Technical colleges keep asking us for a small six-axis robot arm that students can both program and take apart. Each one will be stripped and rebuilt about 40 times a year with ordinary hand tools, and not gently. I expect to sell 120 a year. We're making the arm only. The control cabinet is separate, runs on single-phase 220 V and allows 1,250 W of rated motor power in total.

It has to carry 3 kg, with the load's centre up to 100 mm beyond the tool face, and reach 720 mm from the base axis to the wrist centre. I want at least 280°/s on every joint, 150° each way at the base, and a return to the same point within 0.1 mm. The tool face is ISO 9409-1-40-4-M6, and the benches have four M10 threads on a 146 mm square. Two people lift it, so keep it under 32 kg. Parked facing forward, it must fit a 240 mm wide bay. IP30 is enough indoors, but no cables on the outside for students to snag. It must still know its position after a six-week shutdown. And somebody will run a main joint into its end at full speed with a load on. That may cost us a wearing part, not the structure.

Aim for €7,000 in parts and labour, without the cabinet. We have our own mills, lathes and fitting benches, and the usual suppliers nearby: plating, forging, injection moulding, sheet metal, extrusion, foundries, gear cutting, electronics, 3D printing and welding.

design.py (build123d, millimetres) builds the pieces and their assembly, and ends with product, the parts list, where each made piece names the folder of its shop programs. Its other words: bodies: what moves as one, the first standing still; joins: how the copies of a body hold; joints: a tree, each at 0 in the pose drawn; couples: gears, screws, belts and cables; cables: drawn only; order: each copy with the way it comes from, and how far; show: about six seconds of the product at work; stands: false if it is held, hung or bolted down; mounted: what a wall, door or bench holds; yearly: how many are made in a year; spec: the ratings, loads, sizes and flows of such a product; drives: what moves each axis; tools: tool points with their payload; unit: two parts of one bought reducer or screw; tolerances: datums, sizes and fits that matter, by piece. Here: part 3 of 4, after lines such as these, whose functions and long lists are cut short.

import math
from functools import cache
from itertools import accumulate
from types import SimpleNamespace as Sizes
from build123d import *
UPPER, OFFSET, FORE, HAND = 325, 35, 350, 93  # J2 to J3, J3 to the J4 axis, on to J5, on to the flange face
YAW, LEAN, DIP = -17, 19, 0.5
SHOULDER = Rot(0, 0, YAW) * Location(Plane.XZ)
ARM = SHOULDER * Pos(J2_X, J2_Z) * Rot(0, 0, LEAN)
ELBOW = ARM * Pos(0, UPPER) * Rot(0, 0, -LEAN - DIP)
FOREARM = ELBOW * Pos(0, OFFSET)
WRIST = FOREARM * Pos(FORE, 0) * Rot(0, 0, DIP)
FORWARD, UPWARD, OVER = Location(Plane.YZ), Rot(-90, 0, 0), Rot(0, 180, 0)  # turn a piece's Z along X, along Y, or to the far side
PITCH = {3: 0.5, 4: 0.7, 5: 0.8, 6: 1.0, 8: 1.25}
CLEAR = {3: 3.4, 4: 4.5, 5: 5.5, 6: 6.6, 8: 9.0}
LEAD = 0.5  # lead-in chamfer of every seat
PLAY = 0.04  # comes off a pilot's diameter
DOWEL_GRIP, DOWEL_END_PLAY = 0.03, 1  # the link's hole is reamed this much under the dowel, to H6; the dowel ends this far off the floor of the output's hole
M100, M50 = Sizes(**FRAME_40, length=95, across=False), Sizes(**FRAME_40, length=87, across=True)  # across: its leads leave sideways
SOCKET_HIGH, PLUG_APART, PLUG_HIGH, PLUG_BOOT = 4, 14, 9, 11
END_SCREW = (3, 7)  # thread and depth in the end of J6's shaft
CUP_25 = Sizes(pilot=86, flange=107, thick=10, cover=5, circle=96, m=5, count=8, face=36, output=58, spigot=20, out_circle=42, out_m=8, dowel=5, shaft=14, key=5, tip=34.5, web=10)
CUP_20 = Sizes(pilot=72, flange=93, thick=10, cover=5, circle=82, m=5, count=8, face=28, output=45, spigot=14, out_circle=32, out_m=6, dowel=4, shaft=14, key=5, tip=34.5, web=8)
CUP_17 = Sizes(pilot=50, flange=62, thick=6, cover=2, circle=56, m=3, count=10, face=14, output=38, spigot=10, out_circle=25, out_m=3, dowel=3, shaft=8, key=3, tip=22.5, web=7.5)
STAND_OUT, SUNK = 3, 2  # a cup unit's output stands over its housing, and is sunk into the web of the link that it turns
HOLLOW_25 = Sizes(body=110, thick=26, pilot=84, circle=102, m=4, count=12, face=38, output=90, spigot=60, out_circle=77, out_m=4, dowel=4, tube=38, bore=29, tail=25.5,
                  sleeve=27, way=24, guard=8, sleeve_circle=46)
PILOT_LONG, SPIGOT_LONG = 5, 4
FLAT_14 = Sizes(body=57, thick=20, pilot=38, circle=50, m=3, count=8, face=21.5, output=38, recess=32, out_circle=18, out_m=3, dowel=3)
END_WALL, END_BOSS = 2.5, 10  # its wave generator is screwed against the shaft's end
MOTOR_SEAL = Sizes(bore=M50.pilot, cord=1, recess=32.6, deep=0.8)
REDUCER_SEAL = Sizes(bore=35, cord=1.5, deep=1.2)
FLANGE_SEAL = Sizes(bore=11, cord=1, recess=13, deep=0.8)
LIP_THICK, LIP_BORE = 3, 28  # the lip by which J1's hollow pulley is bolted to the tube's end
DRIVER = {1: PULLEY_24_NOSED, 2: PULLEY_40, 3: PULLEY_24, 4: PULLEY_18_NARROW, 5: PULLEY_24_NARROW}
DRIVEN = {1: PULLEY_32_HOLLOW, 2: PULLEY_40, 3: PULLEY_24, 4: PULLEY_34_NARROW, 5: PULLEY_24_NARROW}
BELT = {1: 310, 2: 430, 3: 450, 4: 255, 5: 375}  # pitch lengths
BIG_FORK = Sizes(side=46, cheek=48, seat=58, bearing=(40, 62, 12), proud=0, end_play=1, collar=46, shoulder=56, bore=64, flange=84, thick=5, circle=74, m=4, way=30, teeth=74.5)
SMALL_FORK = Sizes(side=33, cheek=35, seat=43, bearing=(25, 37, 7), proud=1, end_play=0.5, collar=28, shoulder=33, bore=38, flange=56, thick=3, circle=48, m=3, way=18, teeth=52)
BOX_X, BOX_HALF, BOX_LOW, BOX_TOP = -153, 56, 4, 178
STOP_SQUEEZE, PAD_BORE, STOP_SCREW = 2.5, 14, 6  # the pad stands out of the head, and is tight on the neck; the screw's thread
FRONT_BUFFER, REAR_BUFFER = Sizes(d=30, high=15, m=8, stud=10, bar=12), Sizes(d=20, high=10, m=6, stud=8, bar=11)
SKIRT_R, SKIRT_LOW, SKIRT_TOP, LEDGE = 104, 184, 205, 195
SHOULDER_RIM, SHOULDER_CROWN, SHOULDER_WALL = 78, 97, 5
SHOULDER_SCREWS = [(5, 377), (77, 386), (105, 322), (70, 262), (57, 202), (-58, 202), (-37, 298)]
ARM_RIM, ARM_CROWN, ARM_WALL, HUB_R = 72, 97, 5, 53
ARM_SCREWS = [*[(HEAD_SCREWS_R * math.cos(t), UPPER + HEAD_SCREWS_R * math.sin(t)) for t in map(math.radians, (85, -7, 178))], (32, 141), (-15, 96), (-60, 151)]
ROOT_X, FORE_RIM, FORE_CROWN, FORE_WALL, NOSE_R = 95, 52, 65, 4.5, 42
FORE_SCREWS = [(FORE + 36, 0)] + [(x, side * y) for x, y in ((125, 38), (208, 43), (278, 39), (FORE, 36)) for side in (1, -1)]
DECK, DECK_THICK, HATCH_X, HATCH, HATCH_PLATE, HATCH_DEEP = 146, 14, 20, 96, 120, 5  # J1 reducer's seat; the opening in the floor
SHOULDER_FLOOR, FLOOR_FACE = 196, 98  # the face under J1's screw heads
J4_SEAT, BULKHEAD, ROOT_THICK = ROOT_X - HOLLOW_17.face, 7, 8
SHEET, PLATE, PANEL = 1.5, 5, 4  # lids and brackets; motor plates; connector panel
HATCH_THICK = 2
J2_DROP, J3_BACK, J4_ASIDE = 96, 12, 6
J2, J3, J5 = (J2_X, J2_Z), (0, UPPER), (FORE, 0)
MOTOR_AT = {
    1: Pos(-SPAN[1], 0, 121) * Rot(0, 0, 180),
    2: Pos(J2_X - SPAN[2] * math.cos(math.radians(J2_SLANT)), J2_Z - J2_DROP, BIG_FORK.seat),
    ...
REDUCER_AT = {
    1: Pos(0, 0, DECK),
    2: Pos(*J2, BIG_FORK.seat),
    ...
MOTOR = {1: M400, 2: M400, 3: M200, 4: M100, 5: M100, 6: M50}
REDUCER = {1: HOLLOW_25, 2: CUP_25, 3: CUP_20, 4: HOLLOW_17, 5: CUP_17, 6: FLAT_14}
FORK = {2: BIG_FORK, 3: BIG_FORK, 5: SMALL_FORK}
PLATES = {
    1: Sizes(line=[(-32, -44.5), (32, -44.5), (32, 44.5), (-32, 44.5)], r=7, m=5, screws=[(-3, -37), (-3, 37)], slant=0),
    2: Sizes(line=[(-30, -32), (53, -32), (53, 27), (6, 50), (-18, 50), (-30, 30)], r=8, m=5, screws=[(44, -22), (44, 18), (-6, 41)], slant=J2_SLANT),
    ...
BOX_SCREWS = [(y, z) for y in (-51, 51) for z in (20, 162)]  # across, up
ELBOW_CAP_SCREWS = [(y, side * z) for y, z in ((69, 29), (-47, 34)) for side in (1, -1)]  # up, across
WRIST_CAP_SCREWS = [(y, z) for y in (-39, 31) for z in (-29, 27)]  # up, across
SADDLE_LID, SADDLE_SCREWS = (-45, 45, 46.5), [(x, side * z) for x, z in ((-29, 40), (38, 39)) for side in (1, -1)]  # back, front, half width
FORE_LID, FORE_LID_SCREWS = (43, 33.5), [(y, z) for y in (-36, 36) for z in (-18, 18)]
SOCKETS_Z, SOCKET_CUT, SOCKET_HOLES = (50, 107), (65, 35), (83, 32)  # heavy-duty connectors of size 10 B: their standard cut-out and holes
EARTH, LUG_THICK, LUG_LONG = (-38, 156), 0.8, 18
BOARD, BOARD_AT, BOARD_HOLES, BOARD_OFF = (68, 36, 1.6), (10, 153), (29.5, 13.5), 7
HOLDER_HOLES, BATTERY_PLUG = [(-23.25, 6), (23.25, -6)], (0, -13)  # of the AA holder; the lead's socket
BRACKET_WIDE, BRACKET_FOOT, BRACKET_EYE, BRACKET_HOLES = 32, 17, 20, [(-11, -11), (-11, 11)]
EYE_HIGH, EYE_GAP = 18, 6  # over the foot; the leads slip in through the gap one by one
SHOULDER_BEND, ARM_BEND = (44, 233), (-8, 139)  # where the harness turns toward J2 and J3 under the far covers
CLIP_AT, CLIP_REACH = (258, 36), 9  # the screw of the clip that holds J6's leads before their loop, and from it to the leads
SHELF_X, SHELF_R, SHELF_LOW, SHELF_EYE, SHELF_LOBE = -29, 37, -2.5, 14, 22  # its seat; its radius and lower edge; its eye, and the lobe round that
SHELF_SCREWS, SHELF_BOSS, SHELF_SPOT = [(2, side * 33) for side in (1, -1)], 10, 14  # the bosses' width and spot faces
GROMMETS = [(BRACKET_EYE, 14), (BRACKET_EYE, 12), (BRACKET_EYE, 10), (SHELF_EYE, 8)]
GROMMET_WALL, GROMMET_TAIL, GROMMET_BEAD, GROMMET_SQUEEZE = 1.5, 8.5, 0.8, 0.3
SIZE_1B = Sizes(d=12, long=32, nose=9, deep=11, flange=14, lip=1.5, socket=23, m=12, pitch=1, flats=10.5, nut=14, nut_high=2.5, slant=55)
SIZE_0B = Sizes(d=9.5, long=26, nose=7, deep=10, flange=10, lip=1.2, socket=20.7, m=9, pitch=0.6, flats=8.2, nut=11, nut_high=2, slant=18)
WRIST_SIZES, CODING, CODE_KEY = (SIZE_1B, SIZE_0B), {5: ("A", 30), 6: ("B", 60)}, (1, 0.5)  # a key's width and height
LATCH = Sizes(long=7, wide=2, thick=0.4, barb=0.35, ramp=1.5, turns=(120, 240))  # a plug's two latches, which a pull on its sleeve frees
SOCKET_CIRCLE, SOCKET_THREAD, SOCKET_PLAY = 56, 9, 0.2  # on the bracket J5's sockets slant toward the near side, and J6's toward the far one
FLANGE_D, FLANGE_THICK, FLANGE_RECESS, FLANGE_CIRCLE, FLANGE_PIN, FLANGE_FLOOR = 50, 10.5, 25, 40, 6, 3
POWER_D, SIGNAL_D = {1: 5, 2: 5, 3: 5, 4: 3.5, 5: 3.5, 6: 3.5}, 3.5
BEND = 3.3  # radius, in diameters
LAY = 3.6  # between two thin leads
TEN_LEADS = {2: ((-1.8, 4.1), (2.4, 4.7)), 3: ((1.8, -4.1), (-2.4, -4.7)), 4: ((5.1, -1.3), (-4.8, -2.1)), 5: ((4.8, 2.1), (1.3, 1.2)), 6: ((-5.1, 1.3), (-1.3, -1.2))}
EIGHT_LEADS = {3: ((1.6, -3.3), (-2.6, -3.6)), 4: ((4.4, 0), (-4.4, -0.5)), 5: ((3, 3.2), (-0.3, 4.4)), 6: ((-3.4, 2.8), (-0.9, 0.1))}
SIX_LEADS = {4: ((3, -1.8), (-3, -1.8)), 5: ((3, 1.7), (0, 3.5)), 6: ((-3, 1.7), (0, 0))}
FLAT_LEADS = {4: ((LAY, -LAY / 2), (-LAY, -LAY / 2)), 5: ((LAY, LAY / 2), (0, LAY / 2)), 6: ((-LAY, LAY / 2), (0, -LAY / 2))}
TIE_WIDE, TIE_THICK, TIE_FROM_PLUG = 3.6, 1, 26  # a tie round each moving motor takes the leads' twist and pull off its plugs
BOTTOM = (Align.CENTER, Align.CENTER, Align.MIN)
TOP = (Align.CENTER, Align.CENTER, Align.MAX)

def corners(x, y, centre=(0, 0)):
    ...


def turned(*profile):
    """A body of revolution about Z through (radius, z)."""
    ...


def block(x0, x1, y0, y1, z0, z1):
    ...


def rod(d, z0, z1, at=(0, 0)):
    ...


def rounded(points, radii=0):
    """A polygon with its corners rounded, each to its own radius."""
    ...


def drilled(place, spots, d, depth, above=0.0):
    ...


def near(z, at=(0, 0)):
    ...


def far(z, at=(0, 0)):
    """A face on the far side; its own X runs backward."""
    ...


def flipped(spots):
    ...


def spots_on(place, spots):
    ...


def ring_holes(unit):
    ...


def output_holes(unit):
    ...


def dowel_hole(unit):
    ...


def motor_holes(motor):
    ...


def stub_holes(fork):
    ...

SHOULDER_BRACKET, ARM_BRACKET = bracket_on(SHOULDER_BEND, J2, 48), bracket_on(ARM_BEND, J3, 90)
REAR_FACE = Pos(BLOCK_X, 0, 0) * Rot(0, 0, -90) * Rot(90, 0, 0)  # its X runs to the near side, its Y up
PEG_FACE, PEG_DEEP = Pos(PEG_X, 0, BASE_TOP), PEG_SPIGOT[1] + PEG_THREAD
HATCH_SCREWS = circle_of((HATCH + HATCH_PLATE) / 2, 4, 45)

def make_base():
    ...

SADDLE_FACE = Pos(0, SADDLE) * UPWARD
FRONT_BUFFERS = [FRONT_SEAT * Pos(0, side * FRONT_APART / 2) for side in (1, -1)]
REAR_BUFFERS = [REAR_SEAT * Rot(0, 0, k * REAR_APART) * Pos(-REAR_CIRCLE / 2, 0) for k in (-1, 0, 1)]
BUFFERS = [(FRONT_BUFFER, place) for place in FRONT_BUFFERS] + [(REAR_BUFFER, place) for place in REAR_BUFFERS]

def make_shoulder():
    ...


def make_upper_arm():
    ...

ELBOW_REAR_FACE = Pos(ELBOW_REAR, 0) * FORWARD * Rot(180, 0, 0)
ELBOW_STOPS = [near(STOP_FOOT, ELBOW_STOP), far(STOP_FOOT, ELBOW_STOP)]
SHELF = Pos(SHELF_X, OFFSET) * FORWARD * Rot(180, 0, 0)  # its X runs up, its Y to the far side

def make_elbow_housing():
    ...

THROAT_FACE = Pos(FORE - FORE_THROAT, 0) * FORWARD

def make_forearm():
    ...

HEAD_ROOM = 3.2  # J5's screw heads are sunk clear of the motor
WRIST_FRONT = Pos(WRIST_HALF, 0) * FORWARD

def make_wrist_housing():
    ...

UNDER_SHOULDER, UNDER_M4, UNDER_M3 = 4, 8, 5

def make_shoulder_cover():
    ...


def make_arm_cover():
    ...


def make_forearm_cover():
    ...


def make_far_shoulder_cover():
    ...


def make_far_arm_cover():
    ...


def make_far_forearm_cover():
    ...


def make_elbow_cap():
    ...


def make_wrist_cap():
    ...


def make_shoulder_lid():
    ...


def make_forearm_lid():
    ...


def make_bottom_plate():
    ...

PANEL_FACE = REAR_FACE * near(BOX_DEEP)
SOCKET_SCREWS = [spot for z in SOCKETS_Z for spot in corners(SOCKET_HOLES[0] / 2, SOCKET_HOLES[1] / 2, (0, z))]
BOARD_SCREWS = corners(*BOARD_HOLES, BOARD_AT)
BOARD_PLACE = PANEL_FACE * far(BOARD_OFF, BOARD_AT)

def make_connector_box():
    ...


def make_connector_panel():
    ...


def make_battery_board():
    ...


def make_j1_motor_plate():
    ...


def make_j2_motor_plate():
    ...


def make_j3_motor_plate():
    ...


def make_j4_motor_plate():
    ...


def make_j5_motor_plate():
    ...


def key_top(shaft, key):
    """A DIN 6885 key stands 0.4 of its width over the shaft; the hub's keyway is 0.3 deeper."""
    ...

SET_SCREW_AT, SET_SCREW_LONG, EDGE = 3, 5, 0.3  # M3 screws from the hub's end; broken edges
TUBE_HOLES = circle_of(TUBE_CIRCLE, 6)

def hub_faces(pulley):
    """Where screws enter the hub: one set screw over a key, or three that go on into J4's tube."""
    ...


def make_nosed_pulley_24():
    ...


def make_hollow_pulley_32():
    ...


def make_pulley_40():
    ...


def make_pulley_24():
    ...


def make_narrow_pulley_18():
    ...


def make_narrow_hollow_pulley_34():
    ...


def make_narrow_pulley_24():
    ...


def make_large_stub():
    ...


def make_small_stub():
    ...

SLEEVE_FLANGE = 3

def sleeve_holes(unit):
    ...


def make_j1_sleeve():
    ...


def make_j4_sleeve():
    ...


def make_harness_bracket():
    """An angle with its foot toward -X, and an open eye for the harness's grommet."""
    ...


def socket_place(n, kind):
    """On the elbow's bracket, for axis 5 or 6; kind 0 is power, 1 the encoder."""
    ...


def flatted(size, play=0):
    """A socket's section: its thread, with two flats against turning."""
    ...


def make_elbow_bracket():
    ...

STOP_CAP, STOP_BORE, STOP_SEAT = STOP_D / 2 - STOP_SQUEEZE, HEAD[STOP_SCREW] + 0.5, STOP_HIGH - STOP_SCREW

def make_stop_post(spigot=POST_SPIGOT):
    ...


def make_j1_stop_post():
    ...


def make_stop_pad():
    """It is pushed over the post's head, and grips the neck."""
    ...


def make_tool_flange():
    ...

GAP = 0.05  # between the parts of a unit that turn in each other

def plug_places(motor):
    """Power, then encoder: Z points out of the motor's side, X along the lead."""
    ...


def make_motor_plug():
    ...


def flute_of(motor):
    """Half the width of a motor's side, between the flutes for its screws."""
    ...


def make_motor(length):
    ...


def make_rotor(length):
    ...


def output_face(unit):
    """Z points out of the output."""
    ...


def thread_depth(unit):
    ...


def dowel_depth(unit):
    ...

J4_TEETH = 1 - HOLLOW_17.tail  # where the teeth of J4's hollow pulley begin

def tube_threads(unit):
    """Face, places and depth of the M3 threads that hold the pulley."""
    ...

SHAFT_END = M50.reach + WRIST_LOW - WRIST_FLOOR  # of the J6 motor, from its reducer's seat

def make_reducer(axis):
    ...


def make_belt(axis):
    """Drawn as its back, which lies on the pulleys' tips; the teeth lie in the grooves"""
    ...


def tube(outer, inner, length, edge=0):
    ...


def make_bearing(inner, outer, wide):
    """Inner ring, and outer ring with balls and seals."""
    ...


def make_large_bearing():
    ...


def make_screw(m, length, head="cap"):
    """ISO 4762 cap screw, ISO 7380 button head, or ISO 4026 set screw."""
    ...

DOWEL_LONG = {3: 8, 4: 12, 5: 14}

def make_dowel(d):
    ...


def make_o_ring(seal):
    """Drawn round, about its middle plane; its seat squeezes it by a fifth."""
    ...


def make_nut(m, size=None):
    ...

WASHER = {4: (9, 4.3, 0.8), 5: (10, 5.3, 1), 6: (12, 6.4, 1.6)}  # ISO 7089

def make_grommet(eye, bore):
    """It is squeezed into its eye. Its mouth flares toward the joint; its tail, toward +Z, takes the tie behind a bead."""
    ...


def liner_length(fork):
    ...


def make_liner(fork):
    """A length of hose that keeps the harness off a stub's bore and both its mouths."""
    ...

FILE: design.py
def make_tie(bore):
    """It squeezes the split tail of a grommet with this bore onto the leads; the split is not drawn"""
    way = bore / 2 + GROMMET_WALL - GROMMET_SQUEEZE
    with BuildPart() as tie:
        add([tube(2 * (way + TIE_THICK), 2 * way, TIE_WIDE), block(-3, 3, way + 0.5, way + 4, 0, TIE_WIDE)])
    return tie.part


def tied_leads(axis):
    """Width and height of the leads under a motor's tie; J4's holds those of the wrist too."""
    return (3 * LAY, 2 * LAY) if axis == 4 else (POWER_D[axis] + SIGNAL_D, POWER_D[axis])


def make_motor_tie(axis):
    """Round a motor, with the leads on its +X side."""
    half, flute, (wide, high) = MOTOR[axis].side / 2, flute_of(MOTOR[axis]), tied_leads(axis)
    upper = [(half + high, wide / 2), (half, flute), (flute, half), (-flute, half), (-half, flute)]
    inner = rounded(upper + [(x, -y) for x, y in reversed(upper)])
    corner, turn = (half + flute) / math.sqrt(2), -135 if axis == 2 else 135  # J2's head lies below, clear of the saddle
    with BuildPart() as tie:
        extrude(Face(inner.outer_wire().offset_2d(TIE_THICK)) - inner, TIE_WIDE / 2, both=True)
        add(Rot(0, 0, turn) * block(corner + 0.5, corner + 4, -2.5, 2.5, -TIE_WIDE / 2, TIE_WIDE / 2))
    return tie.part


def make_buffer(size):
    with BuildPart() as buffer:
        Cylinder(size.d / 2, size.high, align=BOTTOM)
        fillet(buffer.edges().group_by(Axis.Z)[-1], 1)
        Cylinder(size.m / 2, size.stud, align=TOP)
    return buffer.part


def coded_nose(size, n, play=0):
    """A plug's nose with the two keys of its axis."""
    r, half, high = size.nose / 2 - play, CODE_KEY[0] / 2 - play, CODE_KEY[1]
    keys = [Rot(0, 0, side * CODING[n][1] / 2) * block(r - high, r + high, -half, half, -size.deep, 0) for side in (1, -1)]
    return rod(2 * r, -size.deep, 0).fuse(*keys)

def make_wrist_socket(size, n):
    """z = 0 is its flange's seat."""
    with BuildPart() as socket:
        extrude(flatted(size), -SOCKET_THREAD)
        Cylinder(size.flange / 2, size.lip, align=BOTTOM)
        Cylinder(size.flats / 2 - 0.1, size.socket - size.lip, align=TOP)
        add(near(size.lip) * coded_nose(size, n), mode=Mode.SUBTRACT)
        drilled(near(size.lip - LATCH.long), [(0, 0)], size.nose + 2 * LATCH.barb, LATCH.ramp, above=GAP)  # the latches' groove
    return socket.part


def make_socket_nut(size):
    return make_nut(size.m, (size.nut, size.nut_high))


def make_wrist_plug(size, n):
    """Nothing stands out of its sleeve, so it goes through J4's sleeve and J5's liner beside the other leads."""
    sleeve, collet, r, tip = size.d / 2, size.d / 2 - 1, (size.nose - PLAY) / 2, -LATCH.long - LATCH.ramp
    latch = turned((r - LATCH.thick, 0), (r, 0), (r, -LATCH.long), (r + LATCH.barb, -LATCH.long), (r, tip), (r - LATCH.thick, tip)) & block(0, sleeve, -LATCH.wide / 2, LATCH.wide / 2, tip, 0)
    window = block(r - 3 * LATCH.thick, sleeve, -0.65 * LATCH.wide, 0.65 * LATCH.wide, tip - LEAD, 0)
    with BuildPart() as plug:
        add(turned((0, 0), (sleeve - LEAD, 0), (sleeve, LEAD), (sleeve, size.long - 10), (collet, size.long - 9), (collet, size.long - 1), (collet - 1, size.long), (0, size.long)))
        add(coded_nose(size, n, PLAY / 2))
        add([Rot(0, 0, turn) * window for turn in LATCH.turns], mode=Mode.SUBTRACT)
        add([Rot(0, 0, turn) * latch for turn in LATCH.turns])
    return plug.part


CLIP_RISE, CLIP_THICK = 2.5, 2


def make_clip():
    """A P-clip round two leads; z = 0 is its foot, and the leads run along X."""
    with BuildPart() as clip:
        with BuildSketch():
            SlotCenterToCenter(4, 8, rotation=90)
        extrude(amount=CLIP_THICK)
        with BuildSketch(Plane.YZ), Locations((-CLIP_REACH, CLIP_RISE)):
            SlotOverall(2 * LAY + 1.4, LAY + 1.4)
            SlotOverall(2 * LAY, LAY, mode=Mode.SUBTRACT)
        extrude(amount=4, both=True)
        add(block(-4, 4, LAY - CLIP_REACH, 0, 0, CLIP_THICK))
        drilled(near(CLIP_THICK), [(0, 0)], CLEAR[3], CLIP_THICK)
    return clip.part


def make_lug():
    """A ring terminal with its barrel toward -Y."""
    with BuildPart() as lug:
        add([tube(*WASHER[6][:2], LUG_THICK), block(-2, 2, -4.5, 8 - LUG_LONG, 0, LUG_THICK), near(2.3) * UPWARD * rod(4.6, -LUG_LONG, 9 - LUG_LONG)])
    return lug.part


SOCKET_INSERT = 7  # its terminals stand this far behind the panel's face


def make_connector():
    """Bulkhead housing of size 10 B with its insert and two locking levers."""
    lever = rounded([(26, 6), (40, 6), (57, 14), (57, 26), (40, 26), (36, 37), (26, 37)], 3)
    with BuildPart() as housing:
        extrude(rounded(corners(46.5, 21.5), 4), 4)
        extrude(rounded(corners(36.5, 21.5), 6), 29)
        extrude(near(29) * rounded(corners(33, 18), 3), -7, mode=Mode.SUBTRACT)
        add(block(-31.5, 31.5, -16.5, 16.5, -SOCKET_INSERT, 32))
        with Locations(near(32)), GridLocations(8, 5, 7, 6):
            Hole(1.2, 6)
        drilled(near(4), corners(SOCKET_HOLES[0] / 2, SOCKET_HOLES[1] / 2), CLEAR[4], 4)
        for end in (Location(), Rot(0, 0, 180)):
            add([end * Plane.XZ.location * Solid.extrude(near(z) * lever, (0, 0, 2)) for z in (21.5, -23.5)])
            add(end * Plane.XZ.location * rod(11, -22, 22, (51, 20)))
    return housing.part


# ================================================================ Places in the robot

FLIP = Rot(180, 0, 0)
BODY = {0: "base", 1: "shoulder", 2: "upper arm", 3: "elbow", 4: "forearm", 5: "wrist", 6: "flange"}  # axis n turns body n on body n - 1
FRAME = {0: Location(), 1: SHOULDER, 2: ARM, 3: ELBOW, 4: FOREARM, 5: WRIST}
BELTED, HOLLOW, FORKED, MOVING = (1, 2, 3, 4, 5), (1, 4), (2, 3, 5), (2, 3, 4, 5, 6)

motor_at = {n: FRAME[n - 1] * place for n, place in MOTOR_AT.items()}
reducer_at = {n: FRAME[n - 1] * place for n, place in REDUCER_AT.items()}
# An output stands turned with the link that it carries
output_at = {1: reducer_at[1] * Rot(0, 0, YAW), 2: ARM * near(BIG_FORK.seat), 3: ELBOW * near(BIG_FORK.seat), 4: reducer_at[4], 5: WRIST * near(SMALL_FORK.seat), 6: reducer_at[6]}
out_face = {n: output_at[n] * output_face(REDUCER[n]) for n in REDUCER}
driven_at = {
    1: reducer_at[1] * near(DRIVEN[1].hub - LIP_THICK - HOLLOW_25.tail),
    4: reducer_at[4] * near(J4_TEETH),
    **{n: reducer_at[n] * near(FORK[n].teeth - FORK[n].seat) for n in FORKED},
}


def driver_place(n):
    """The motor's pulley faces the other way, with its teeth in the same plane."""
    seen = motor_at[n].inverse() * driven_at[n] * near(DRIVEN[n].face) * FLIP
    return motor_at[n] * near(seen.position.Z) * (FLIP if Plane(seen).z_dir.Z < 0 else Location())


def set_screw_place(place, pulley):
    """Its tip bears on the key."""
    return place * hub_faces(pulley)[0] * near(key_top(pulley.bore, pulley.key) + SET_SCREW_LONG - pulley.boss / 2)


driver_at = {n: driver_place(n) for n in BELTED}
belt_at = {n: Location(Plane(driven_at[n].position, x_dir=(driver_at[n] * near(DRIVER[n].face)).position - driven_at[n].position, z_dir=Plane(driven_at[n]).z_dir)) for n in BELTED}
stub_at = {n: reducer_at[n] * far(2 * FORK[n].seat) for n in FORKED}
bearing_at = {n: stub_at[n] * near(FORK[n].side + FORK[n].proud - FORK[n].seat - FORK[n].bearing[2]) for n in FORKED}
sleeve_at = {n: output_at[n] * near(REDUCER[n].face + SPIGOT_LONG) for n in HOLLOW}
plug_at = {n: [motor_at[n] * place for place in plug_places(MOTOR[n])] for n in MOTOR}
dowel_at = {n: out_face[n] * Pos(*dowel_hole(REDUCER[n])[0], DOWEL_END_PLAY - dowel_depth(REDUCER[n])) for n in REDUCER}
hatch_at = Pos(HATCH_X, 0, HATCH_DEEP - HATCH_THICK)
bracket_at = {0: hatch_at * near(HATCH_THICK), 1: SHOULDER * SHOULDER_BRACKET, 2: ARM * ARM_BRACKET}
shelf_at = ELBOW * SHELF
eye_at = [place * near(EYE_HIGH) * FORWARD for place in bracket_at.values()] + [shelf_at * near(SHEET)]
grommet_at = [place * far(SHEET) * Rot(0, 0, 180) if k in (1, 2) else place for k, place in enumerate(eye_at)]  # the tail points away from the joint
tie_at = [place * near(GROMMET_TAIL - GROMMET_WALL - TIE_WIDE - 0.4) * Rot(0, 0, 90) for place in grommet_at]
socket_at = {n: [shelf_at * socket_place(n, kind) for kind in (0, 1)] for n in CODING}
# J6's leads come in on its motor's far side, and are tied under the J5 axis
motor_tie_at = {n: motor_at[n] * (near(-24) * Rot(0, 0, -90) if n == 6 else near(plug_places(MOTOR[n])[0].position.Z + PLUG_BOOT + TIE_FROM_PLUG)) for n in MOVING}
liner_at = {n: stub_at[n] * near(FORK[n].thick - liner_length(FORK[n])) for n in FORKED}
clip_at = FOREARM * far(FORE_RIM, CLIP_AT)
lug_at = PANEL_FACE * far(0, EARTH)
stop_at = [PEG_FACE, *[ELBOW * place for place in ELBOW_STOPS]]
buffer_at = [SHOULDER * place for _, place in BUFFERS]
panel_face = PANEL_FACE * near(PANEL)
flange_at = out_face[6]
plate_top = {n: motor_at[n] * (FLIP if n == 4 else near(PLATE)) for n in BELTED}  # J4's plate is screwed from the motor's side
LINK_WEB = {1: SHOULDER_FLOOR - SKIRT_LOW, 2: CUP_25.web, 3: CUP_20.web, 4: ROOT_THICK, 5: CUP_17.web - HEAD_ROOM, 6: FLANGE_FLOOR}


def cover_screws(frame, rim, spots):
    return spots_on(frame * near(rim), spots) + spots_on(frame * far(rim), flipped(spots))


# Each set of screws: its body, thread, length, head and places
SCREWS = {
    **{f"J{n} ring screw": (BODY[n - 1], REDUCER[n].m, long, "cap", spots_on(reducer_at[n] * near(REDUCER[n].thick), ring_holes(REDUCER[n])))
       for n, long in zip(REDUCER, (35, 20, 20, 30, 12, 25))},
    **{f"J{n} output screw": (BODY[n], REDUCER[n].out_m, long, "cap", spots_on(out_face[n] * near(LINK_WEB[n]), output_holes(REDUCER[n])))
       for n, long in zip(REDUCER, (20, 20, 16, 16, 10, 8))},
    **{f"J{n} motor screw": (BODY[n - 1], MOTOR[n].m, long, "cap", spots_on(motor_at[n] * near(-MOTOR[n].ear) * FLIP, motor_holes(MOTOR[n])))
       for n, long in zip(MOTOR, (12, 12, 12, 10, 10, 12))},
    **{f"J{n} plate screw": (BODY[n - 1], PLATES[n].m, 14, "cap", spots_on(plate_top[n] * near(WASHER[PLATES[n].m][2]), PLATES[n].screws)) for n in BELTED},
    **{f"J{n} stub screw": (BODY[n - 1], FORK[n].m, long, "cap", spots_on(stub_at[n] * near(FORK[n].thick), stub_holes(FORK[n]))) for n, long in zip(FORKED, (12, 12, 10))},
    **{f"J{n} sleeve screw": (BODY[n], 3, 8, "button", spots_on(sleeve_at[n] * near(SLEEVE_FLANGE), sleeve_holes(REDUCER[n]))) for n in HOLLOW},
    **{f"J{n} motor set screw": (f"J{n} motor", 3, SET_SCREW_LONG, "set", [set_screw_place(driver_at[n], DRIVER[n])]) for n in BELTED},
    **{f"J{n} input set screw": (f"J{n} input", 3, SET_SCREW_LONG, "set", [set_screw_place(driven_at[n], DRIVEN[n])]) for n in FORKED},
    "J1 pulley screw": ("J1 input", 3, 8, "cap", spots_on(reducer_at[1] * far(HOLLOW_25.tail + LIP_THICK), TUBE_HOLES)),
    "J4 pulley screw": ("J4 input", 3, 6, "button", [driven_at[4] * face for face in hub_faces(DRIVEN[4])]),
    "J6 end screw": ("J6 input", END_SCREW[0], 8, "cap", [reducer_at[6] * near(SHAFT_END + END_WALL)]),
    "Shoulder cover screw": ("shoulder", 4, 12, "cap", cover_screws(SHOULDER, SHOULDER_RIM + UNDER_SHOULDER, SHOULDER_SCREWS)),
    "Arm cover screw": ("upper arm", 4, 16, "cap", cover_screws(ARM, ARM_RIM + UNDER_M4, ARM_SCREWS)),
    "Forearm cover screw": ("forearm", 3, 12, "cap", cover_screws(FOREARM, FORE_RIM + UNDER_M3, FORE_SCREWS)),
    "Elbow cap screw": ("elbow", 3, 12, "cap", spots_on(ELBOW * ELBOW_REAR_FACE * near(UNDER_M3), ELBOW_CAP_SCREWS)),
    "Wrist cap screw": ("wrist", 3, 10, "cap", spots_on(WRIST * WRIST_FRONT * near(UNDER_M3), WRIST_CAP_SCREWS)),
    "Shoulder lid screw": ("shoulder", 3, 5, "button", spots_on(SHOULDER * SADDLE_FACE * near(SHEET), SADDLE_SCREWS)),
    "Forearm lid screw": ("forearm", 3, 6, "button", spots_on(FOREARM * THROAT_FACE * near(SHEET), FORE_LID_SCREWS)),
    "Bottom plate screw": ("base", 4, 10, "button", spots_on(hatch_at * FLIP, HATCH_SCREWS)),
    "Base bracket screw": ("base", 4, 8, "button", spots_on(hatch_at * FLIP, BRACKET_HOLES)),
    "Shoulder bracket screw": ("shoulder", 4, 8, "cap", spots_on(bracket_at[1] * near(SHEET), BRACKET_HOLES)),
    "Arm bracket screw": ("upper arm", 4, 8, "cap", spots_on(bracket_at[2] * near(SHEET), BRACKET_HOLES)),
    "Elbow bracket screw": ("elbow", 3, 8, "cap", spots_on(shelf_at * near(SHEET), SHELF_SCREWS)),
    "Clip screw": ("forearm", 3, 6, "button", [clip_at * near(CLIP_THICK)]),
    "Box screw": ("base", 4, 35, "cap", spots_on(panel_face, BOX_SCREWS)),
    "Connector screw": ("base", 4, 8, "cap", spots_on(panel_face * near(4), SOCKET_SCREWS)),
    "Board screw": ("base", 3, 12, "cap", spots_on(BOARD_PLACE * near(BOARD[2]), corners(*BOARD_HOLES))),
    "Earth stud": ("base", 6, 16, "cap", [lug_at * near(LUG_THICK)]),
    "J1 stop screw": ("base", STOP_SCREW, 40, "cap", [stop_at[0] * near(STOP_SEAT)]),
    "J3 stop screw": ("elbow", STOP_SCREW, 25, "cap", [place * near(STOP_SEAT) for place in stop_at[1:]]),
}


def screws(name):
    _, m, length, head, places = SCREWS[name]
    return [place * make_screw(m, length, head) for place in places]


def washers(n):
    return [place * tube(*WASHER[PLATES[n].m]) for place in spots_on(plate_top[n], PLATES[n].screws)]


if __name__ == "__main__":
    pulley_40, pulley_24, narrow_pulley = make_pulley_40(), make_pulley_24(), make_narrow_pulley_24()
    large_stub, plug, connector = make_large_stub(), make_motor_plug(), make_connector()
    large_bearing, small_bearing = make_large_bearing(), make_bearing(*SMALL_FORK.bearing)
    assembly = Compound(children=[
        Location() * make_base(),  # Base-1
        SHOULDER * make_shoulder(),  # Shoulder-1
        ARM * make_upper_arm(),  # Upper arm-1
        ELBOW * make_elbow_housing(),  # Elbow housing-1
        FOREARM * make_forearm(),  # Forearm-1
        WRIST * make_wrist_housing(),  # Wrist housing-1
        flange_at * make_tool_flange(),  # Tool flange-1
        SHOULDER * make_shoulder_cover(),  # Shoulder cover-1
        SHOULDER * make_far_shoulder_cover(),  # Far shoulder cover-1
        ARM * make_arm_cover(),  # Arm cover-1
        ARM * make_far_arm_cover(),  # Far arm cover-1
        FOREARM * make_forearm_cover(),  # Forearm cover-1
        FOREARM * make_far_forearm_cover(),  # Far forearm cover-1
        ELBOW * make_elbow_cap(),  # Elbow cap-1
        WRIST * make_wrist_cap(),  # Wrist cap-1
        SHOULDER * SADDLE_FACE * make_shoulder_lid(),  # Shoulder lid-1
        FOREARM * THROAT_FACE * make_forearm_lid(),  # Forearm lid-1
        hatch_at * make_bottom_plate(),  # Bottom plate-1
        REAR_FACE * make_connector_box(),  # Connector box-1
        PANEL_FACE * make_connector_panel(),  # Connector panel-1
        panel_face * Pos(0, SOCKETS_Z[0]) * connector,  # Power connector-1
        panel_face * Pos(0, SOCKETS_Z[1]) * connector,  # Encoder connector-1
        BOARD_PLACE * make_battery_board(),  # Battery board-1
        *[place * tube(6, 3.2, BOARD_OFF) for place in spots_on(PANEL_FACE * near(-BOARD_OFF), BOARD_SCREWS)],  # Board spacer
        panel_face * Pos(*EARTH) * tube(*WASHER[6]),  # Earth washer-1
        panel_face * near(WASHER[6][2], EARTH) * make_nut(6),  # Earth nut-1
        lug_at * make_lug(),  # Earth terminal-1
        stop_at[0] * make_j1_stop_post(),  # J1 stop post-1
        *[place * make_stop_post() for place in stop_at[1:]],  # Stop post
        *[place * make_stop_pad() for place in stop_at],  # Stop pad
        *[SHOULDER * place * make_buffer(FRONT_BUFFER) for place in FRONT_BUFFERS],  # J2 front buffer
        *[SHOULDER * place * make_buffer(REAR_BUFFER) for place in REAR_BUFFERS],  # J2 rear buffer
        *[place * make_harness_bracket() for place in bracket_at.values()],  # Harness bracket
        shelf_at * make_elbow_bracket(),  # Elbow bracket-1
        socket_at[5][0] * make_wrist_socket(SIZE_1B, 5),  # J5 power socket-1
        socket_at[5][0] * near(SIZE_1B.lip) * make_wrist_plug(SIZE_1B, 5),  # J5 power wrist plug-1
        socket_at[5][1] * make_wrist_socket(SIZE_0B, 5),  # J5 encoder socket-1
        socket_at[5][1] * near(SIZE_0B.lip) * make_wrist_plug(SIZE_0B, 5),  # J5 encoder wrist plug-1
        socket_at[6][0] * make_wrist_socket(SIZE_1B, 6),  # J6 power socket-1
        socket_at[6][0] * near(SIZE_1B.lip) * make_wrist_plug(SIZE_1B, 6),  # J6 power wrist plug-1
        socket_at[6][1] * make_wrist_socket(SIZE_0B, 6),  # J6 encoder socket-1
        socket_at[6][1] * near(SIZE_0B.lip) * make_wrist_plug(SIZE_0B, 6),  # J6 encoder wrist plug-1
        *[socket_at[n][0] * far(SHEET) * make_socket_nut(SIZE_1B) for n in CODING],  # Power socket nut
        *[socket_at[n][1] * far(SHEET) * make_socket_nut(SIZE_0B) for n in CODING],  # Encoder socket nut
        *[place * make_nut(4) for place in spots_on(bracket_at[0] * near(SHEET), BRACKET_HOLES)],  # Base bracket nut
        grommet_at[0] * make_grommet(*GROMMETS[0]),  # Base grommet-1
        tie_at[0] * make_tie(GROMMETS[0][1]),  # Base cable tie-1
        grommet_at[1] * make_grommet(*GROMMETS[1]),  # Shoulder grommet-1
        tie_at[1] * make_tie(GROMMETS[1][1]),  # Shoulder cable tie-1
        grommet_at[2] * make_grommet(*GROMMETS[2]),  # Arm grommet-1
        tie_at[2] * make_tie(GROMMETS[2][1]),  # Arm cable tie-1
        grommet_at[3] * make_grommet(*GROMMETS[3]),  # Elbow grommet-1
        tie_at[3] * make_tie(GROMMETS[3][1]),  # Elbow cable tie-1
        clip_at * make_clip(),  # Cable clip-1
        motor_tie_at[2] * make_motor_tie(2),  # J2 motor tie-1
        motor_tie_at[3] * make_motor_tie(3),  # J3 motor tie-1
        motor_tie_at[4] * make_motor_tie(4),  # J4 motor tie-1
        motor_tie_at[5] * make_motor_tie(5),  # J5 motor tie-1
        motor_tie_at[6] * make_motor_tie(6),  # J6 motor tie-1
        motor_at[1] * make_motor(MOTOR[1].length),  # J1 motor-1
        motor_at[1] * make_rotor(MOTOR[1].length),  # J1 rotor-1
        reducer_at[1] * make_reducer(1)[0],  # J1 reducer housing-1
        output_at[1] * make_reducer(1)[1],  # J1 reducer output-1
        reducer_at[1] * make_reducer(1)[2],  # J1 wave generator-1
        dowel_at[1] * make_dowel(REDUCER[1].dowel),  # J1 dowel-1
        motor_at[1] * make_j1_motor_plate(),  # J1 motor plate-1
        *washers(1),  # J1 plate washer
        belt_at[1] * make_belt(1),  # J1 belt-1
        motor_at[2] * make_motor(MOTOR[2].length),  # J2 motor-1
        motor_at[2] * make_rotor(MOTOR[2].length),  # J2 rotor-1
        reducer_at[2] * make_reducer(2)[0],  # J2 reducer housing-1
        output_at[2] * make_reducer(2)[1],  # J2 reducer output-1
        reducer_at[2] * make_reducer(2)[2],  # J2 wave generator-1
        dowel_at[2] * make_dowel(REDUCER[2].dowel),  # J2 dowel-1
        motor_at[2] * make_j2_motor_plate(),  # J2 motor plate-1
        *washers(2),  # J2 plate washer
        belt_at[2] * make_belt(2),  # J2 belt-1
        motor_at[3] * make_motor(MOTOR[3].length),  # J3 motor-1
        motor_at[3] * make_rotor(MOTOR[3].length),  # J3 rotor-1
        reducer_at[3] * make_reducer(3)[0],  # J3 reducer housing-1
        output_at[3] * make_reducer(3)[1],  # J3 reducer output-1
        reducer_at[3] * make_reducer(3)[2],  # J3 wave generator-1
        dowel_at[3] * make_dowel(REDUCER[3].dowel),  # J3 dowel-1
        motor_at[3] * make_j3_motor_plate(),  # J3 motor plate-1
        *washers(3),  # J3 plate washer
        belt_at[3] * make_belt(3),  # J3 belt-1
        motor_at[4] * make_motor(MOTOR[4].length),  # J4 motor-1
        motor_at[4] * make_rotor(MOTOR[4].length),  # J4 rotor-1
        reducer_at[4] * make_reducer(4)[0],  # J4 reducer housing-1
        output_at[4] * make_reducer(4)[1],  # J4 reducer output-1
        reducer_at[4] * make_reducer(4)[2],  # J4 wave generator-1
        dowel_at[4] * make_dowel(REDUCER[4].dowel),  # J4 dowel-1
        motor_at[4] * make_j4_motor_plate(),  # J4 motor plate-1
        *washers(4),  # J4 plate washer
        belt_at[4] * make_belt(4),  # J4 belt-1
        motor_at[5] * make_motor(MOTOR[5].length),  # J5 motor-1
        motor_at[5] * make_rotor(MOTOR[5].length),  # J5 rotor-1
        reducer_at[5] * make_reducer(5)[0],  # J5 reducer housing-1
        output_at[5] * make_reducer(5)[1],  # J5 reducer output-1
        reducer_at[5] * make_reducer(5)[2],  # J5 wave generator-1
        dowel_at[5] * make_dowel(REDUCER[5].dowel),  # J5 dowel-1
        motor_at[5] * make_j5_motor_plate(),  # J5 motor plate-1
        *washers(5),  # J5 plate washer
        belt_at[5] * make_belt(5),  # J5 belt-1
        motor_at[6] * make_motor(MOTOR[6].length),  # J6 motor-1
        motor_at[6] * make_rotor(MOTOR[6].length),  # J6 rotor-1
        reducer_at[6] * make_reducer(6)[0],  # J6 reducer housing-1
        output_at[6] * make_reducer(6)[1],  # J6 reducer output-1
        reducer_at[6] * make_reducer(6)[2],  # J6 wave generator-1
        dowel_at[6] * make_dowel(REDUCER[6].dowel),  # J6 dowel-1
        motor_at[6] * near(MOTOR_SEAL.deep / 2) * make_o_ring(MOTOR_SEAL),  # J6 motor O-ring-1
        reducer_at[6] * near(-SUNK - REDUCER_SEAL.deep / 2) * make_o_ring(REDUCER_SEAL),  # J6 reducer O-ring-1
        flange_at * near(FLANGE_SEAL.deep / 2) * make_o_ring(FLANGE_SEAL),  # J6 flange O-ring-1
        driver_at[1] * make_nosed_pulley_24(),  # Nosed pulley 24-1
        driven_at[1] * make_hollow_pulley_32(),  # Hollow pulley 32-1
        *[place * pulley_40 for place in (driver_at[2], driven_at[2])],  # Pulley 40
        *[place * pulley_24 for place in (driver_at[3], driven_at[3])],  # Pulley 24
        driver_at[4] * make_narrow_pulley_18(),  # Narrow pulley 18-1
        driven_at[4] * make_narrow_hollow_pulley_34(),  # Narrow hollow pulley 34-1
        *[place * narrow_pulley for place in (driver_at[5], driven_at[5])],  # Narrow pulley 24
        sleeve_at[1] * make_j1_sleeve(),  # J1 sleeve-1
        sleeve_at[4] * make_j4_sleeve(),  # J4 sleeve-1
        *[stub_at[n] * large_stub for n in (2, 3)],  # Large stub
        stub_at[5] * make_small_stub(),  # Small stub-1
        *[liner_at[n] * make_liner(BIG_FORK) for n in (2, 3)],  # Large liner
        liner_at[5] * make_liner(SMALL_FORK),  # Small liner-1
        *[bearing_at[n] * large_bearing[0] for n in (2, 3)],  # Large bearing inner
        *[bearing_at[n] * large_bearing[1] for n in (2, 3)],  # Large bearing outer
        bearing_at[5] * small_bearing[0],  # Small bearing inner-1
        bearing_at[5] * small_bearing[1],  # Small bearing outer-1
        *[plug_at[n][0] * plug for n in MOTOR],  # Power plug
        *[plug_at[n][1] * plug for n in MOTOR],  # Encoder plug
        *screws("J1 ring screw"),  # J1 ring screw
        *screws("J1 output screw"),  # J1 output screw
        *screws("J1 motor screw"),  # J1 motor screw
        *screws("J1 plate screw"),  # J1 plate screw
        *screws("J1 sleeve screw"),  # J1 sleeve screw
        *screws("J1 motor set screw"),  # J1 motor set screw
        *screws("J1 pulley screw"),  # J1 pulley screw
        *screws("J2 ring screw"),  # J2 ring screw
        *screws("J2 output screw"),  # J2 output screw
        *screws("J2 motor screw"),  # J2 motor screw
        *screws("J2 plate screw"),  # J2 plate screw
        *screws("J2 stub screw"),  # J2 stub screw
        *screws("J2 motor set screw"),  # J2 motor set screw
        *screws("J2 input set screw"),  # J2 input set screw
        *screws("J3 ring screw"),  # J3 ring screw
        *screws("J3 output screw"),  # J3 output screw
        *screws("J3 motor screw"),  # J3 motor screw
        *screws("J3 plate screw"),  # J3 plate screw
        *screws("J3 stub screw"),  # J3 stub screw
        *screws("J3 motor set screw"),  # J3 motor set screw
        *screws("J3 input set screw"),  # J3 input set screw
        *screws("J4 ring screw"),  # J4 ring screw
        *screws("J4 output screw"),  # J4 output screw
        *screws("J4 motor screw"),  # J4 motor screw
        *screws("J4 plate screw"),  # J4 plate screw
        *screws("J4 sleeve screw"),  # J4 sleeve screw
        *screws("J4 motor set screw"),  # J4 motor set screw
        *screws("J4 pulley screw"),  # J4 pulley screw
        *screws("J5 ring screw"),  # J5 ring screw
        *screws("J5 output screw"),  # J5 output screw
        *screws("J5 motor screw"),  # J5 motor screw
        *screws("J5 plate screw"),  # J5 plate screw
        *screws("J5 stub screw"),  # J5 stub screw
        *screws("J5 motor set screw"),  # J5 motor set screw
        *screws("J5 input set screw"),  # J5 input set screw
        *screws("J6 ring screw"),  # J6 ring screw
        *screws("J6 output screw"),  # J6 output screw
        *screws("J6 motor screw"),  # J6 motor screw
        *screws("J6 end screw"),  # J6 end screw
        *screws("Shoulder cover screw"),  # Shoulder cover screw
        *screws("Arm cover screw"),  # Arm cover screw
        *screws("Forearm cover screw"),  # Forearm cover screw
        *screws("Elbow cap screw"),  # Elbow cap screw
        *screws("Wrist cap screw"),  # Wrist cap screw
        *screws("Shoulder lid screw"),  # Shoulder lid screw
        *screws("Forearm lid screw"),  # Forearm lid screw
        *screws("Bottom plate screw"),  # Bottom plate screw
        *screws("Base bracket screw"),  # Base bracket screw
        *screws("Shoulder bracket screw"),  # Shoulder bracket screw
        *screws("Arm bracket screw"),  # Arm bracket screw
        *screws("Elbow bracket screw"),  # Elbow bracket screw
        *screws("Clip screw"),  # Clip screw
        *screws("Box screw"),  # Box screw
        *screws("Connector screw"),  # Connector screw
        *screws("Board screw"),  # Board screw
        *screws("Earth stud"),  # Earth stud
        *screws("J1 stop screw"),  # J1 stop screw
        *screws("J3 stop screw"),  # J3 stop screw
    ])


# ================================================================ Harness


def point(body, *xyz):
    return BODY[body], (FRAME[body] * Pos(*xyz)).position


def direction(place, *xyz):
    return [round(v, 5) for v in (place * Pos(*xyz)).position - place.position]


GATHER, BASE_RUN = sum(SOCKETS_Z) / 2, HATCH_DEEP + EYE_HIGH  # heights: between the connectors, and under J1
SLEEVE_BEND = SHOULDER_BEND[1] - SHOULDER_BEND[0]  # the bundle leaves J1's sleeve forward at 45 degrees, clear of the J2 motor and of the screws

CHEEK_RUN, FORE_RUN, LOOP_RUN, WRIST_RUN = -BIG_FORK.seat - EYE_HIGH, -FORE_RIM - CLIP_RISE, -46, -M50.side / 2 - LAY / 2
J4_RUN, CLIP_RUN = MOTOR_AT[4].position.Y + M100.side / 2 + LAY, CLIP_AT[1] - CLIP_REACH
# The corners of a bundle, each with the degrees by which the bundle is twisted on its way to the next.
# It crosses each joint on its axis, and is held on both sides of the joint, a slack bend or loop away
TRUNK = [
    (point(0, -133, 29, GATHER), 0), (point(0, -104, 42, GATHER), 0), (point(0, HATCH_X + 34, 44, 50), 0), (point(0, HATCH_X + 34, 0, BASE_RUN), 0), (point(0, 0, 0, BASE_RUN), -33),
    (point(1, 0, SLEEVE_BEND, 0), 0), (point(1, *SHOULDER_BEND, 0), 45), (point(1, *SHOULDER_BEND, CHEEK_RUN), 45), (point(1, *J2, CHEEK_RUN), 67),
    (point(2, 0, 0, -8), 0), (point(2, 0, 62, -8), 0), (point(2, *ARM_BEND, CHEEK_RUN), 0), (point(2, *J3, CHEEK_RUN), -16),
    (point(3, 0, J4_RUN, -J4_ASIDE), 0), (point(3, -27, J4_RUN, -J4_ASIDE), 0),
]
LEAVES = {2: 6, 3: 11, 4: 15, 5: 15, 6: 15}  # how many corners each axis's leads follow
LANES = [TEN_LEADS] * LEAVES[2] + [EIGHT_LEADS] * (LEAVES[3] - LEAVES[2]) + [SIX_LEADS] * 2 + [FLAT_LEADS] * 2  # at each corner
# From J4's tie the leads of J5 and J6 turn up, run forward under the elbow's bracket and turn back into their sockets: the two turns along X, and the run across
SHELF_RUN, SHELF_TURNS = 21, {5: ((-34, 22, 13), (-38, 5, 9)), 6: ((-34, 22, -20), (-40, 5, -11))}
WRIST_TRUNK_END = 150  # the wrist's harness lies on J4's axis from the elbow's bracket to here
# J6's leads go on to the clip, once round a loop under the far cover, through J5, and down the motor's side to its tie
WRIST_LOOP = [
    (point(4, WRIST_TRUNK_END, 0, -LAY / 2), 0), (point(4, 190, CLIP_RUN + 2, -18), 4), (point(4, 244, CLIP_RUN, FORE_RUN), 0), (point(4, 270, CLIP_RUN, FORE_RUN), 0), (point(4, 311, CLIP_RUN, LOOP_RUN), 0),
    (point(4, 311, -29, LOOP_RUN), 0), (point(4, 258, -29, LOOP_RUN), 0), (point(4, 258, 0, FORE_RUN), 21), (point(4, FORE, 0, FORE_RUN), 90),
    (point(5, 0, 0, WRIST_RUN), 0), (point(5, 0, -37, WRIST_RUN), 0), (point(5, 30.5, -37, WRIST_RUN), 0), (point(5, 30.5, 2, WRIST_RUN), 0),
]


def lane(trunk, aside, up):
    """A bundle's corners moved to one lead's place in it, which is given for the first stretch."""
    spots = [spot for (_, spot), _ in trunk]
    ways = [(b - a).normalized() for a, b in zip(spots, spots[1:])]
    level = Vector(0, 0, 1).cross(ways[0]).normalized()
    shift, moved = level * aside + ways[0].cross(level) * up, []
    for ((body, spot), twist), before, after in zip(trunk, ways[:1] + ways, ways + ways[-1:]):
        mitre = shift - before * (shift.dot(after) / (1 + before.dot(after)))
        moved.append((body, spot + mitre))
        shift = (mitre - after * mitre.dot(after)).rotate(Axis((0, 0, 0), after), twist)
    return moved


def lead(d, finish, stations):
    """A cable through its corners, each rounded to BEND diameters."""
    row = lambda body, spot, way: [body, [round(v, 2) for v in spot], [round(v, 4) for v in way.normalized()]]
    through = [row(*stations[0], stations[1][1] - stations[0][1])]
    for (_, a), (body, b), (_, c) in zip(stations, stations[1:], stations[2:]):
        before, after = (b - a).normalized(), (c - b).normalized()
        half = math.radians(before.get_angle(after)) / 2
        reach = max(BEND * d * math.tan(half), 3)
        through.append(row(body, b - before * reach, before))
        if half > 0.3:
            through.append(row(body, b + (after - before).normalized() * reach * math.tan(half / 2), before + after))
        through.append(row(body, b + after * reach, after))
    return {"d": d, "finish": finish, "through": through + [row(*stations[-1], stations[-1][1] - stations[-2][1])]}


def on(n, place, *xyz):
    return BODY[n - 1], (place * Pos(*xyz)).position


def boot(n, kind):
    return on(n, plug_at[n][kind], PLUG_BOOT, 0, PLUG_HIGH / 2)


def past_tie(n, kind, before):
    """The last corners of a lead: it comes down on its motor this far before the tie, and rises from there to its plug."""
    side, d = 1 - 2 * kind, (POWER_D[n], SIGNAL_D)[kind]
    x, y = (MOTOR[n].side + d) / 2, side * (tied_leads(n)[0] - d) / 2
    return [on(n, motor_tie_at[n], x, y, before), on(n, motor_tie_at[n], x, y, -6.5), on(n, plug_at[n][kind], PLUG_BOOT + 4.5, 0, PLUG_HIGH / 2), boot(n, kind)]


def motor_lead(n, kind):
    """kind 0 is power, 1 the encoder: from its pin in the base's connector to its motor's plug, or to its socket in the elbow."""
    side, pins = 1 - 2 * kind, BOX_X - PANEL + SOCKET_INSERT
    if n == 1:  # with a loop, so that the panel can be drawn out to change the cell
        x, y, _ = boot(1, kind)[1]
        high, loop, aside = SOCKETS_Z[kind] + side * 10, x - 3.5, y - side * 34
        return [point(0, pins, -abs(y), high), point(0, loop, -abs(y), high), point(0, loop, aside, high), point(0, loop, aside, high + 36), point(0, x, y, high + 36), boot(1, kind)]
    across, high = 6 * sorted(TEN_LEADS, key=lambda axis: -side * TEN_LEADS[axis][kind][1]).index(n) - 16, SOCKETS_Z[kind] - side * 6
    run = [point(0, pins, across, high), point(0, 2.5 * side - 133, across, high), *[lane(TRUNK, *LANES[k][n][kind])[k] for k in range(LEAVES[n])]]
    if n == 2:
        return run + [point(1, 21 - 3 * kind, 206 + 3 * kind, 8), *past_tie(2, kind, 28 - 10 * kind)]
    if n == 3:
        return run + past_tie(3, kind, 33)
    if n == 4:
        return run + past_tie(4, kind, 0)[2:]
    (back, fore, aside), size = SHELF_TURNS[n][kind], WRIST_SIZES[kind]
    tie, tail = (ELBOW.inverse() * Pos(run[-1][1])).position, (SHELF * socket_place(n, kind) * near(size.lip - size.socket)).position
    turns = [(back, tie.Y, tie.Z), (back, SHELF_RUN, aside), (fore, SHELF_RUN, aside), (fore, tail.Y, tail.Z), tail]
    return run[:-1] + [point(3, *turn) for turn in turns]


def wrist_lead(n, kind):
    """From its plug in the elbow to its motor's plug."""
    side, size = 1 - 2 * kind, WRIST_SIZES[kind]
    plug = (SHELF * socket_place(n, kind) * near(size.lip + size.long)).position
    back, up, across = plug.X - BEND * SIGNAL_D - 0.5, -side * LAY / 2, LAY / 2 if n == 5 else -LAY / 2
    run = [point(3, *plug), point(3, back, plug.Y, plug.Z), point(3, back, OFFSET + up, across), point(3, SHELF_X, OFFSET + up, across), point(4, WRIST_TRUNK_END, up, across)]
    if n == 5:
        return run + past_tie(5, kind, 15)
    x, y, _ = (WRIST.inverse() * Pos(boot(6, kind)[1])).position
    return run[:-1] + lane(WRIST_LOOP, 0, up)[:len(WRIST_LOOP) - 1 + kind] + [point(5, x, y, WRIST_RUN), boot(6, kind)]


def battery_lead():
    """From the board's socket down to two pins of the encoder connector."""
    pins, loop, start = BOX_X - PANEL + SOCKET_INSERT, -133, (BOARD_PLACE * Pos(*BATTERY_PLUG, BOARD[2])).position
    return [("base", start), point(0, loop, start.Y, start.Z), point(0, loop, 20, SOCKETS_Z[1] + 8), point(0, pins, 20, SOCKETS_Z[1] + 8)]


def earth_lead():
    """From the ring terminal down the panel to the earth screw on the end of the power connector's insert."""
    start = (lug_at * Pos(0, -LUG_LONG, 2.3)).position
    return [("base", start), point(0, start.X, start.Y, GATHER), point(0, start.X, SOCKET_CUT[0] / 2, SOCKETS_Z[0])]


# ================================================================ Product


def copies(name, which=slice(None)):
    count = len(SCREWS[name][4]) if name in SCREWS else len(PLATES[int(name[1])].screws)
    return [f"{name}-{k + 1}" for k in range(count)][which]


def made(folder, material, finish):
    return {"folder": folder, "material": material, "finish": finish}


def threads(place, spots, m, depth, male=False):
    return [{"male": male, "d": m, "pitch": PITCH[m], "from": list((place * Pos(*spot)).position), "to": list((place * Pos(*spot, -depth)).position)} for spot in spots]


# The foundry solution-treats and ages the castings to T6 before they are machined, which their steps leave out
WHITE, BLACK, CASTING, BILLET, SHEET_STEEL = "#e4e5e1 paint", "#1c1a20 paint", "aluminium A356", "aluminium 6061-T6", "mild steel S235"
TEMPERED = "alloy steel 42CrMo4"  # the bar is bought quenched and tempered, to a yield of 750 MPa
YELLOW_ZINC = "#b89a4a zinc steel"  # passivated to the colour of brass
SERVO = {  # watts, rated and peak N m, peak amps, top rpm, grams
    1: (400, 1.27, 3.8, 8.5, 6000, 1500), 2: (400, 1.27, 3.8, 8.5, 6000, 1500), 3: (200, 0.64, 1.9, 4.5, 6000, 1150),
    4: (100, 0.32, 0.95, 3.3, 7000, 620), 5: (100, 0.32, 0.95, 3.3, 7000, 620), 6: (50, 0.16, 0.48, 3.3, 7000, 520),
}
GEAR = {  # kind, input turns to one of the joint (a fixed hat gives one more than its name, and the same way round), rated and peak N m and grams as usual for the series
    1: ("size 25, 80:1, hollow shaft", 81, 63, 137, 2160),
    2: ("size 25, 100:1, high-torque series, input shaft", -100, 87, 204, 1500),
    3: ("size 20, 80:1, input shaft", -80, 34, 74, 900),
    4: ("size 17, 50:1, hollow shaft", 51, 16, 34, 1000),
    5: ("size 17, 80:1, short cup, input shaft", -80, 15, 29, 340),
    6: ("size 14, 80:1, flat", -80, 5.4, 16, 350),
}
# Rated and peak N m: within the reducer's, and within the motor's times the ratio at 70%; each drive's current limit holds its joint to the peak.
# Degrees a second, within the reducer's and the motor's top speed. The seals of the hollow inputs drag 0.56 and 0.27 N m, which the belts make up for:
# J1 gives (1.27 x 32/24 - 0.56) x 81 x 0.7 = 64 N m and turns its motor at up to 5760 rpm; J4 (0.32 x 34/18 - 0.27) x 51 x 0.7 = 11.9 N m, at up to 6500 rpm
RATING = {1: (63, 137, 320), 2: (87, 204, 335), 3: (34, 74, 360), 4: (11, 33, 405), 5: (7.8, 23, 360), 6: (5.4, 16, 450)}
# Travel from the zero pose (upper arm upright, forearm and flange level), and where the pose as drawn lies in it.
# These are the controller's limits; padded stops lie 1 to 3 degrees beyond both ends of J1, J2 and J3, and the wrist's axes have none. Far forward the flange can meet the base, so programs must keep it clear.
# The 200 degrees of J2 and the 180 of J3 lie where the cheeks and the elbow's stop leave room
TRAVEL = {1: (-170, 170), 2: (-115, 85), 3: (-45, 135), 4: (-180, 180), 5: (-115, 115), 6: (-360, 360)}
POSE = {1: YAW, 2: LEAN, 3: -LEAN - DIP, 4: 0, 5: DIP - 90, 6: 0}
LINK = {0: "Base-1", 1: "Shoulder-1", 2: "Upper arm-1", 3: "Elbow housing-1", 4: "Forearm-1", 5: "Wrist housing-1", 6: "Tool flange-1"}
MOTOR_PULLEY = {1: "Nosed pulley 24-1", 2: "Pulley 40-1", 3: "Pulley 24-1", 4: "Narrow pulley 18-1", 5: "Narrow pulley 24-1"}
INPUT_PULLEY = {1: "Hollow pulley 32-1", 2: "Pulley 40-2", 3: "Pulley 24-2", 4: "Narrow hollow pulley 34-1", 5: "Narrow pulley 24-2"}
STUB = {2: "Large stub-1", 3: "Large stub-2", 5: "Small stub-1"}
INNER_RING = {2: "Large bearing inner-1", 3: "Large bearing inner-2", 5: "Small bearing inner-1"}
OUTER_RING = {n: name.replace("inner", "outer") for n, name in INNER_RING.items()}
LINER = {n: name.replace("stub", "liner") for n, name in STUB.items()}
BUFFER_COPIES = [f"J2 {end} buffer-{k + 1}" for end, places in (("front", FRONT_BUFFERS), ("rear", REAR_BUFFERS)) for k in range(len(places))]
LEAD_KINDS = ("power", "encoder")
WRIST_SOCKETS, WRIST_PLUGS = ([f"J{n} {kind} {half}-1" for n in CODING for kind in LEAD_KINDS] for half in ("socket", "wrist plug"))
SOCKET_NUTS = [f"{kind.title()} socket nut-{k}" for k in (1, 2) for kind in LEAD_KINDS]
EYES = {"Base": "Harness bracket-1", "Shoulder": "Harness bracket-2", "Arm": "Harness bracket-3", "Elbow": "Elbow bracket-1"}
STANDARD = {"cap": "ISO4762", "button": "ISO7380", "set": "ISO4026"}


def drive_pieces(n):
    watts, rated, peak, amps, rpm, grams = SERVO[n]
    unit, (kind, _, bears, bears_peak, weight) = REDUCER[n], GEAR[n]
    servo = f"AC servo motor {watts} W 220 V, {rated} Nm, {peak} Nm and {amps} A peak, up to {rpm} rpm, {MOTOR[n].side} mm flange, with 24 V brake and 17-bit absolute encoder"
    gear = f"strain wave reducer {kind}, {bears} Nm rated, {bears_peak} Nm peak, sealed, with crossed-roller bearing"
    if unit is FLAT_14:
        servo, gear = f"{servo}, with shaft oil seal", gear.replace("sealed", "lip seal at the output")
    taps = threads(output_face(unit), output_holes(unit), unit.out_m, thread_depth(unit)) + (threads(near(unit.face + SPIGOT_LONG), sleeve_holes(unit), 3, 6) if n in HOLLOW else [])
    housing, output = (0.72, 0.17) if n in (2, 3) else (0.55, 0.32)  # shares of the unit's mass
    pieces = {
        f"J{n} motor": {"bought": servo, "finish": "black paint", "grams": round(0.8 * grams)},
        f"J{n} rotor": {"bought": servo, "finish": "steel", "grams": round(0.2 * grams)},
        f"J{n} reducer housing": {"bought": gear, "finish": "steel", "grams": round(housing * weight)},
        f"J{n} reducer output": {"bought": gear, "finish": "steel", "grams": round(output * weight), "threads": taps},
        f"J{n} wave generator": {"bought": gear, "finish": "steel", "grams": round((1 - housing - output) * weight)},
        f"J{n} dowel": {"bought": f"ISO2338 {unit.dowel}x{DOWEL_LONG[unit.dowel]}"},  # ordered in h8
    }
    if n in HOLLOW:
        pieces[f"J{n} wave generator"]["threads"] = [thread for face, spots, depth in tube_threads(unit) for thread in threads(face, spots, 3, depth)]
    if n == 6:
        pieces["J6 rotor"]["threads"] = threads(near(M50.reach), [(0, 0)], *END_SCREW)
    if n in MOVING:
        pieces[f"J{n} motor tie"] = {"bought": f"heat-stabilised nylon cable tie {TIE_WIDE} x {300 if MOTOR[n].side > 40 else 200}", "material": "PA6", "finish": "white plastic"}
    if n in BELTED:
        pieces[f"J{n} motor plate"] = made(f"j{n}_motor_plate", SHEET_STEEL, "zinc steel")
        pieces[f"J{n} belt"] = {"bought": f"toothed belt HTD {BELT[n]}-5M-{DRIVEN[n].belt}", "material": "rubber", "finish": "black rubber"}
        pieces[f"J{n} plate washer"] = {"bought": f"ISO7089 M{PLATES[n].m}"}
    return pieces


def connector_pieces(kind):
    size, name, (rating, grams) = WRIST_SIZES[kind], LEAD_KINDS[kind], (("1B, 6 poles, 250 V 7 A", 18), ("0B, 7 poles and screen, 2.5 A", 10))[kind]
    thread = {"d": size.m, "pitch": size.pitch, "from": [0, 0, 0]}
    shell = {"material": "brass", "finish": "chrome"}
    pieces = {f"{name.title()} socket nut": {"bought": f"panel nut M{size.m} x {size.pitch}, {size.nut} across flats", **shell, "threads": [{**thread, "male": False, "to": [0, 0, size.nut_high]}]}}
    for n, (code, _) in CODING.items():
        pieces[f"J{n} {name} socket"] = {"bought": f"round push-pull panel socket, size {rating}, key code {code}", **shell, "grams": grams // 2,
                                         "threads": [{**thread, "male": True, "to": [0, 0, -SOCKET_THREAD]}]}
        pieces[f"J{n} {name} wrist plug"] = {"bought": f"round push-pull cable plug, size {rating}, key code {code}, with cable collet", **shell, "grams": grams}
    return pieces
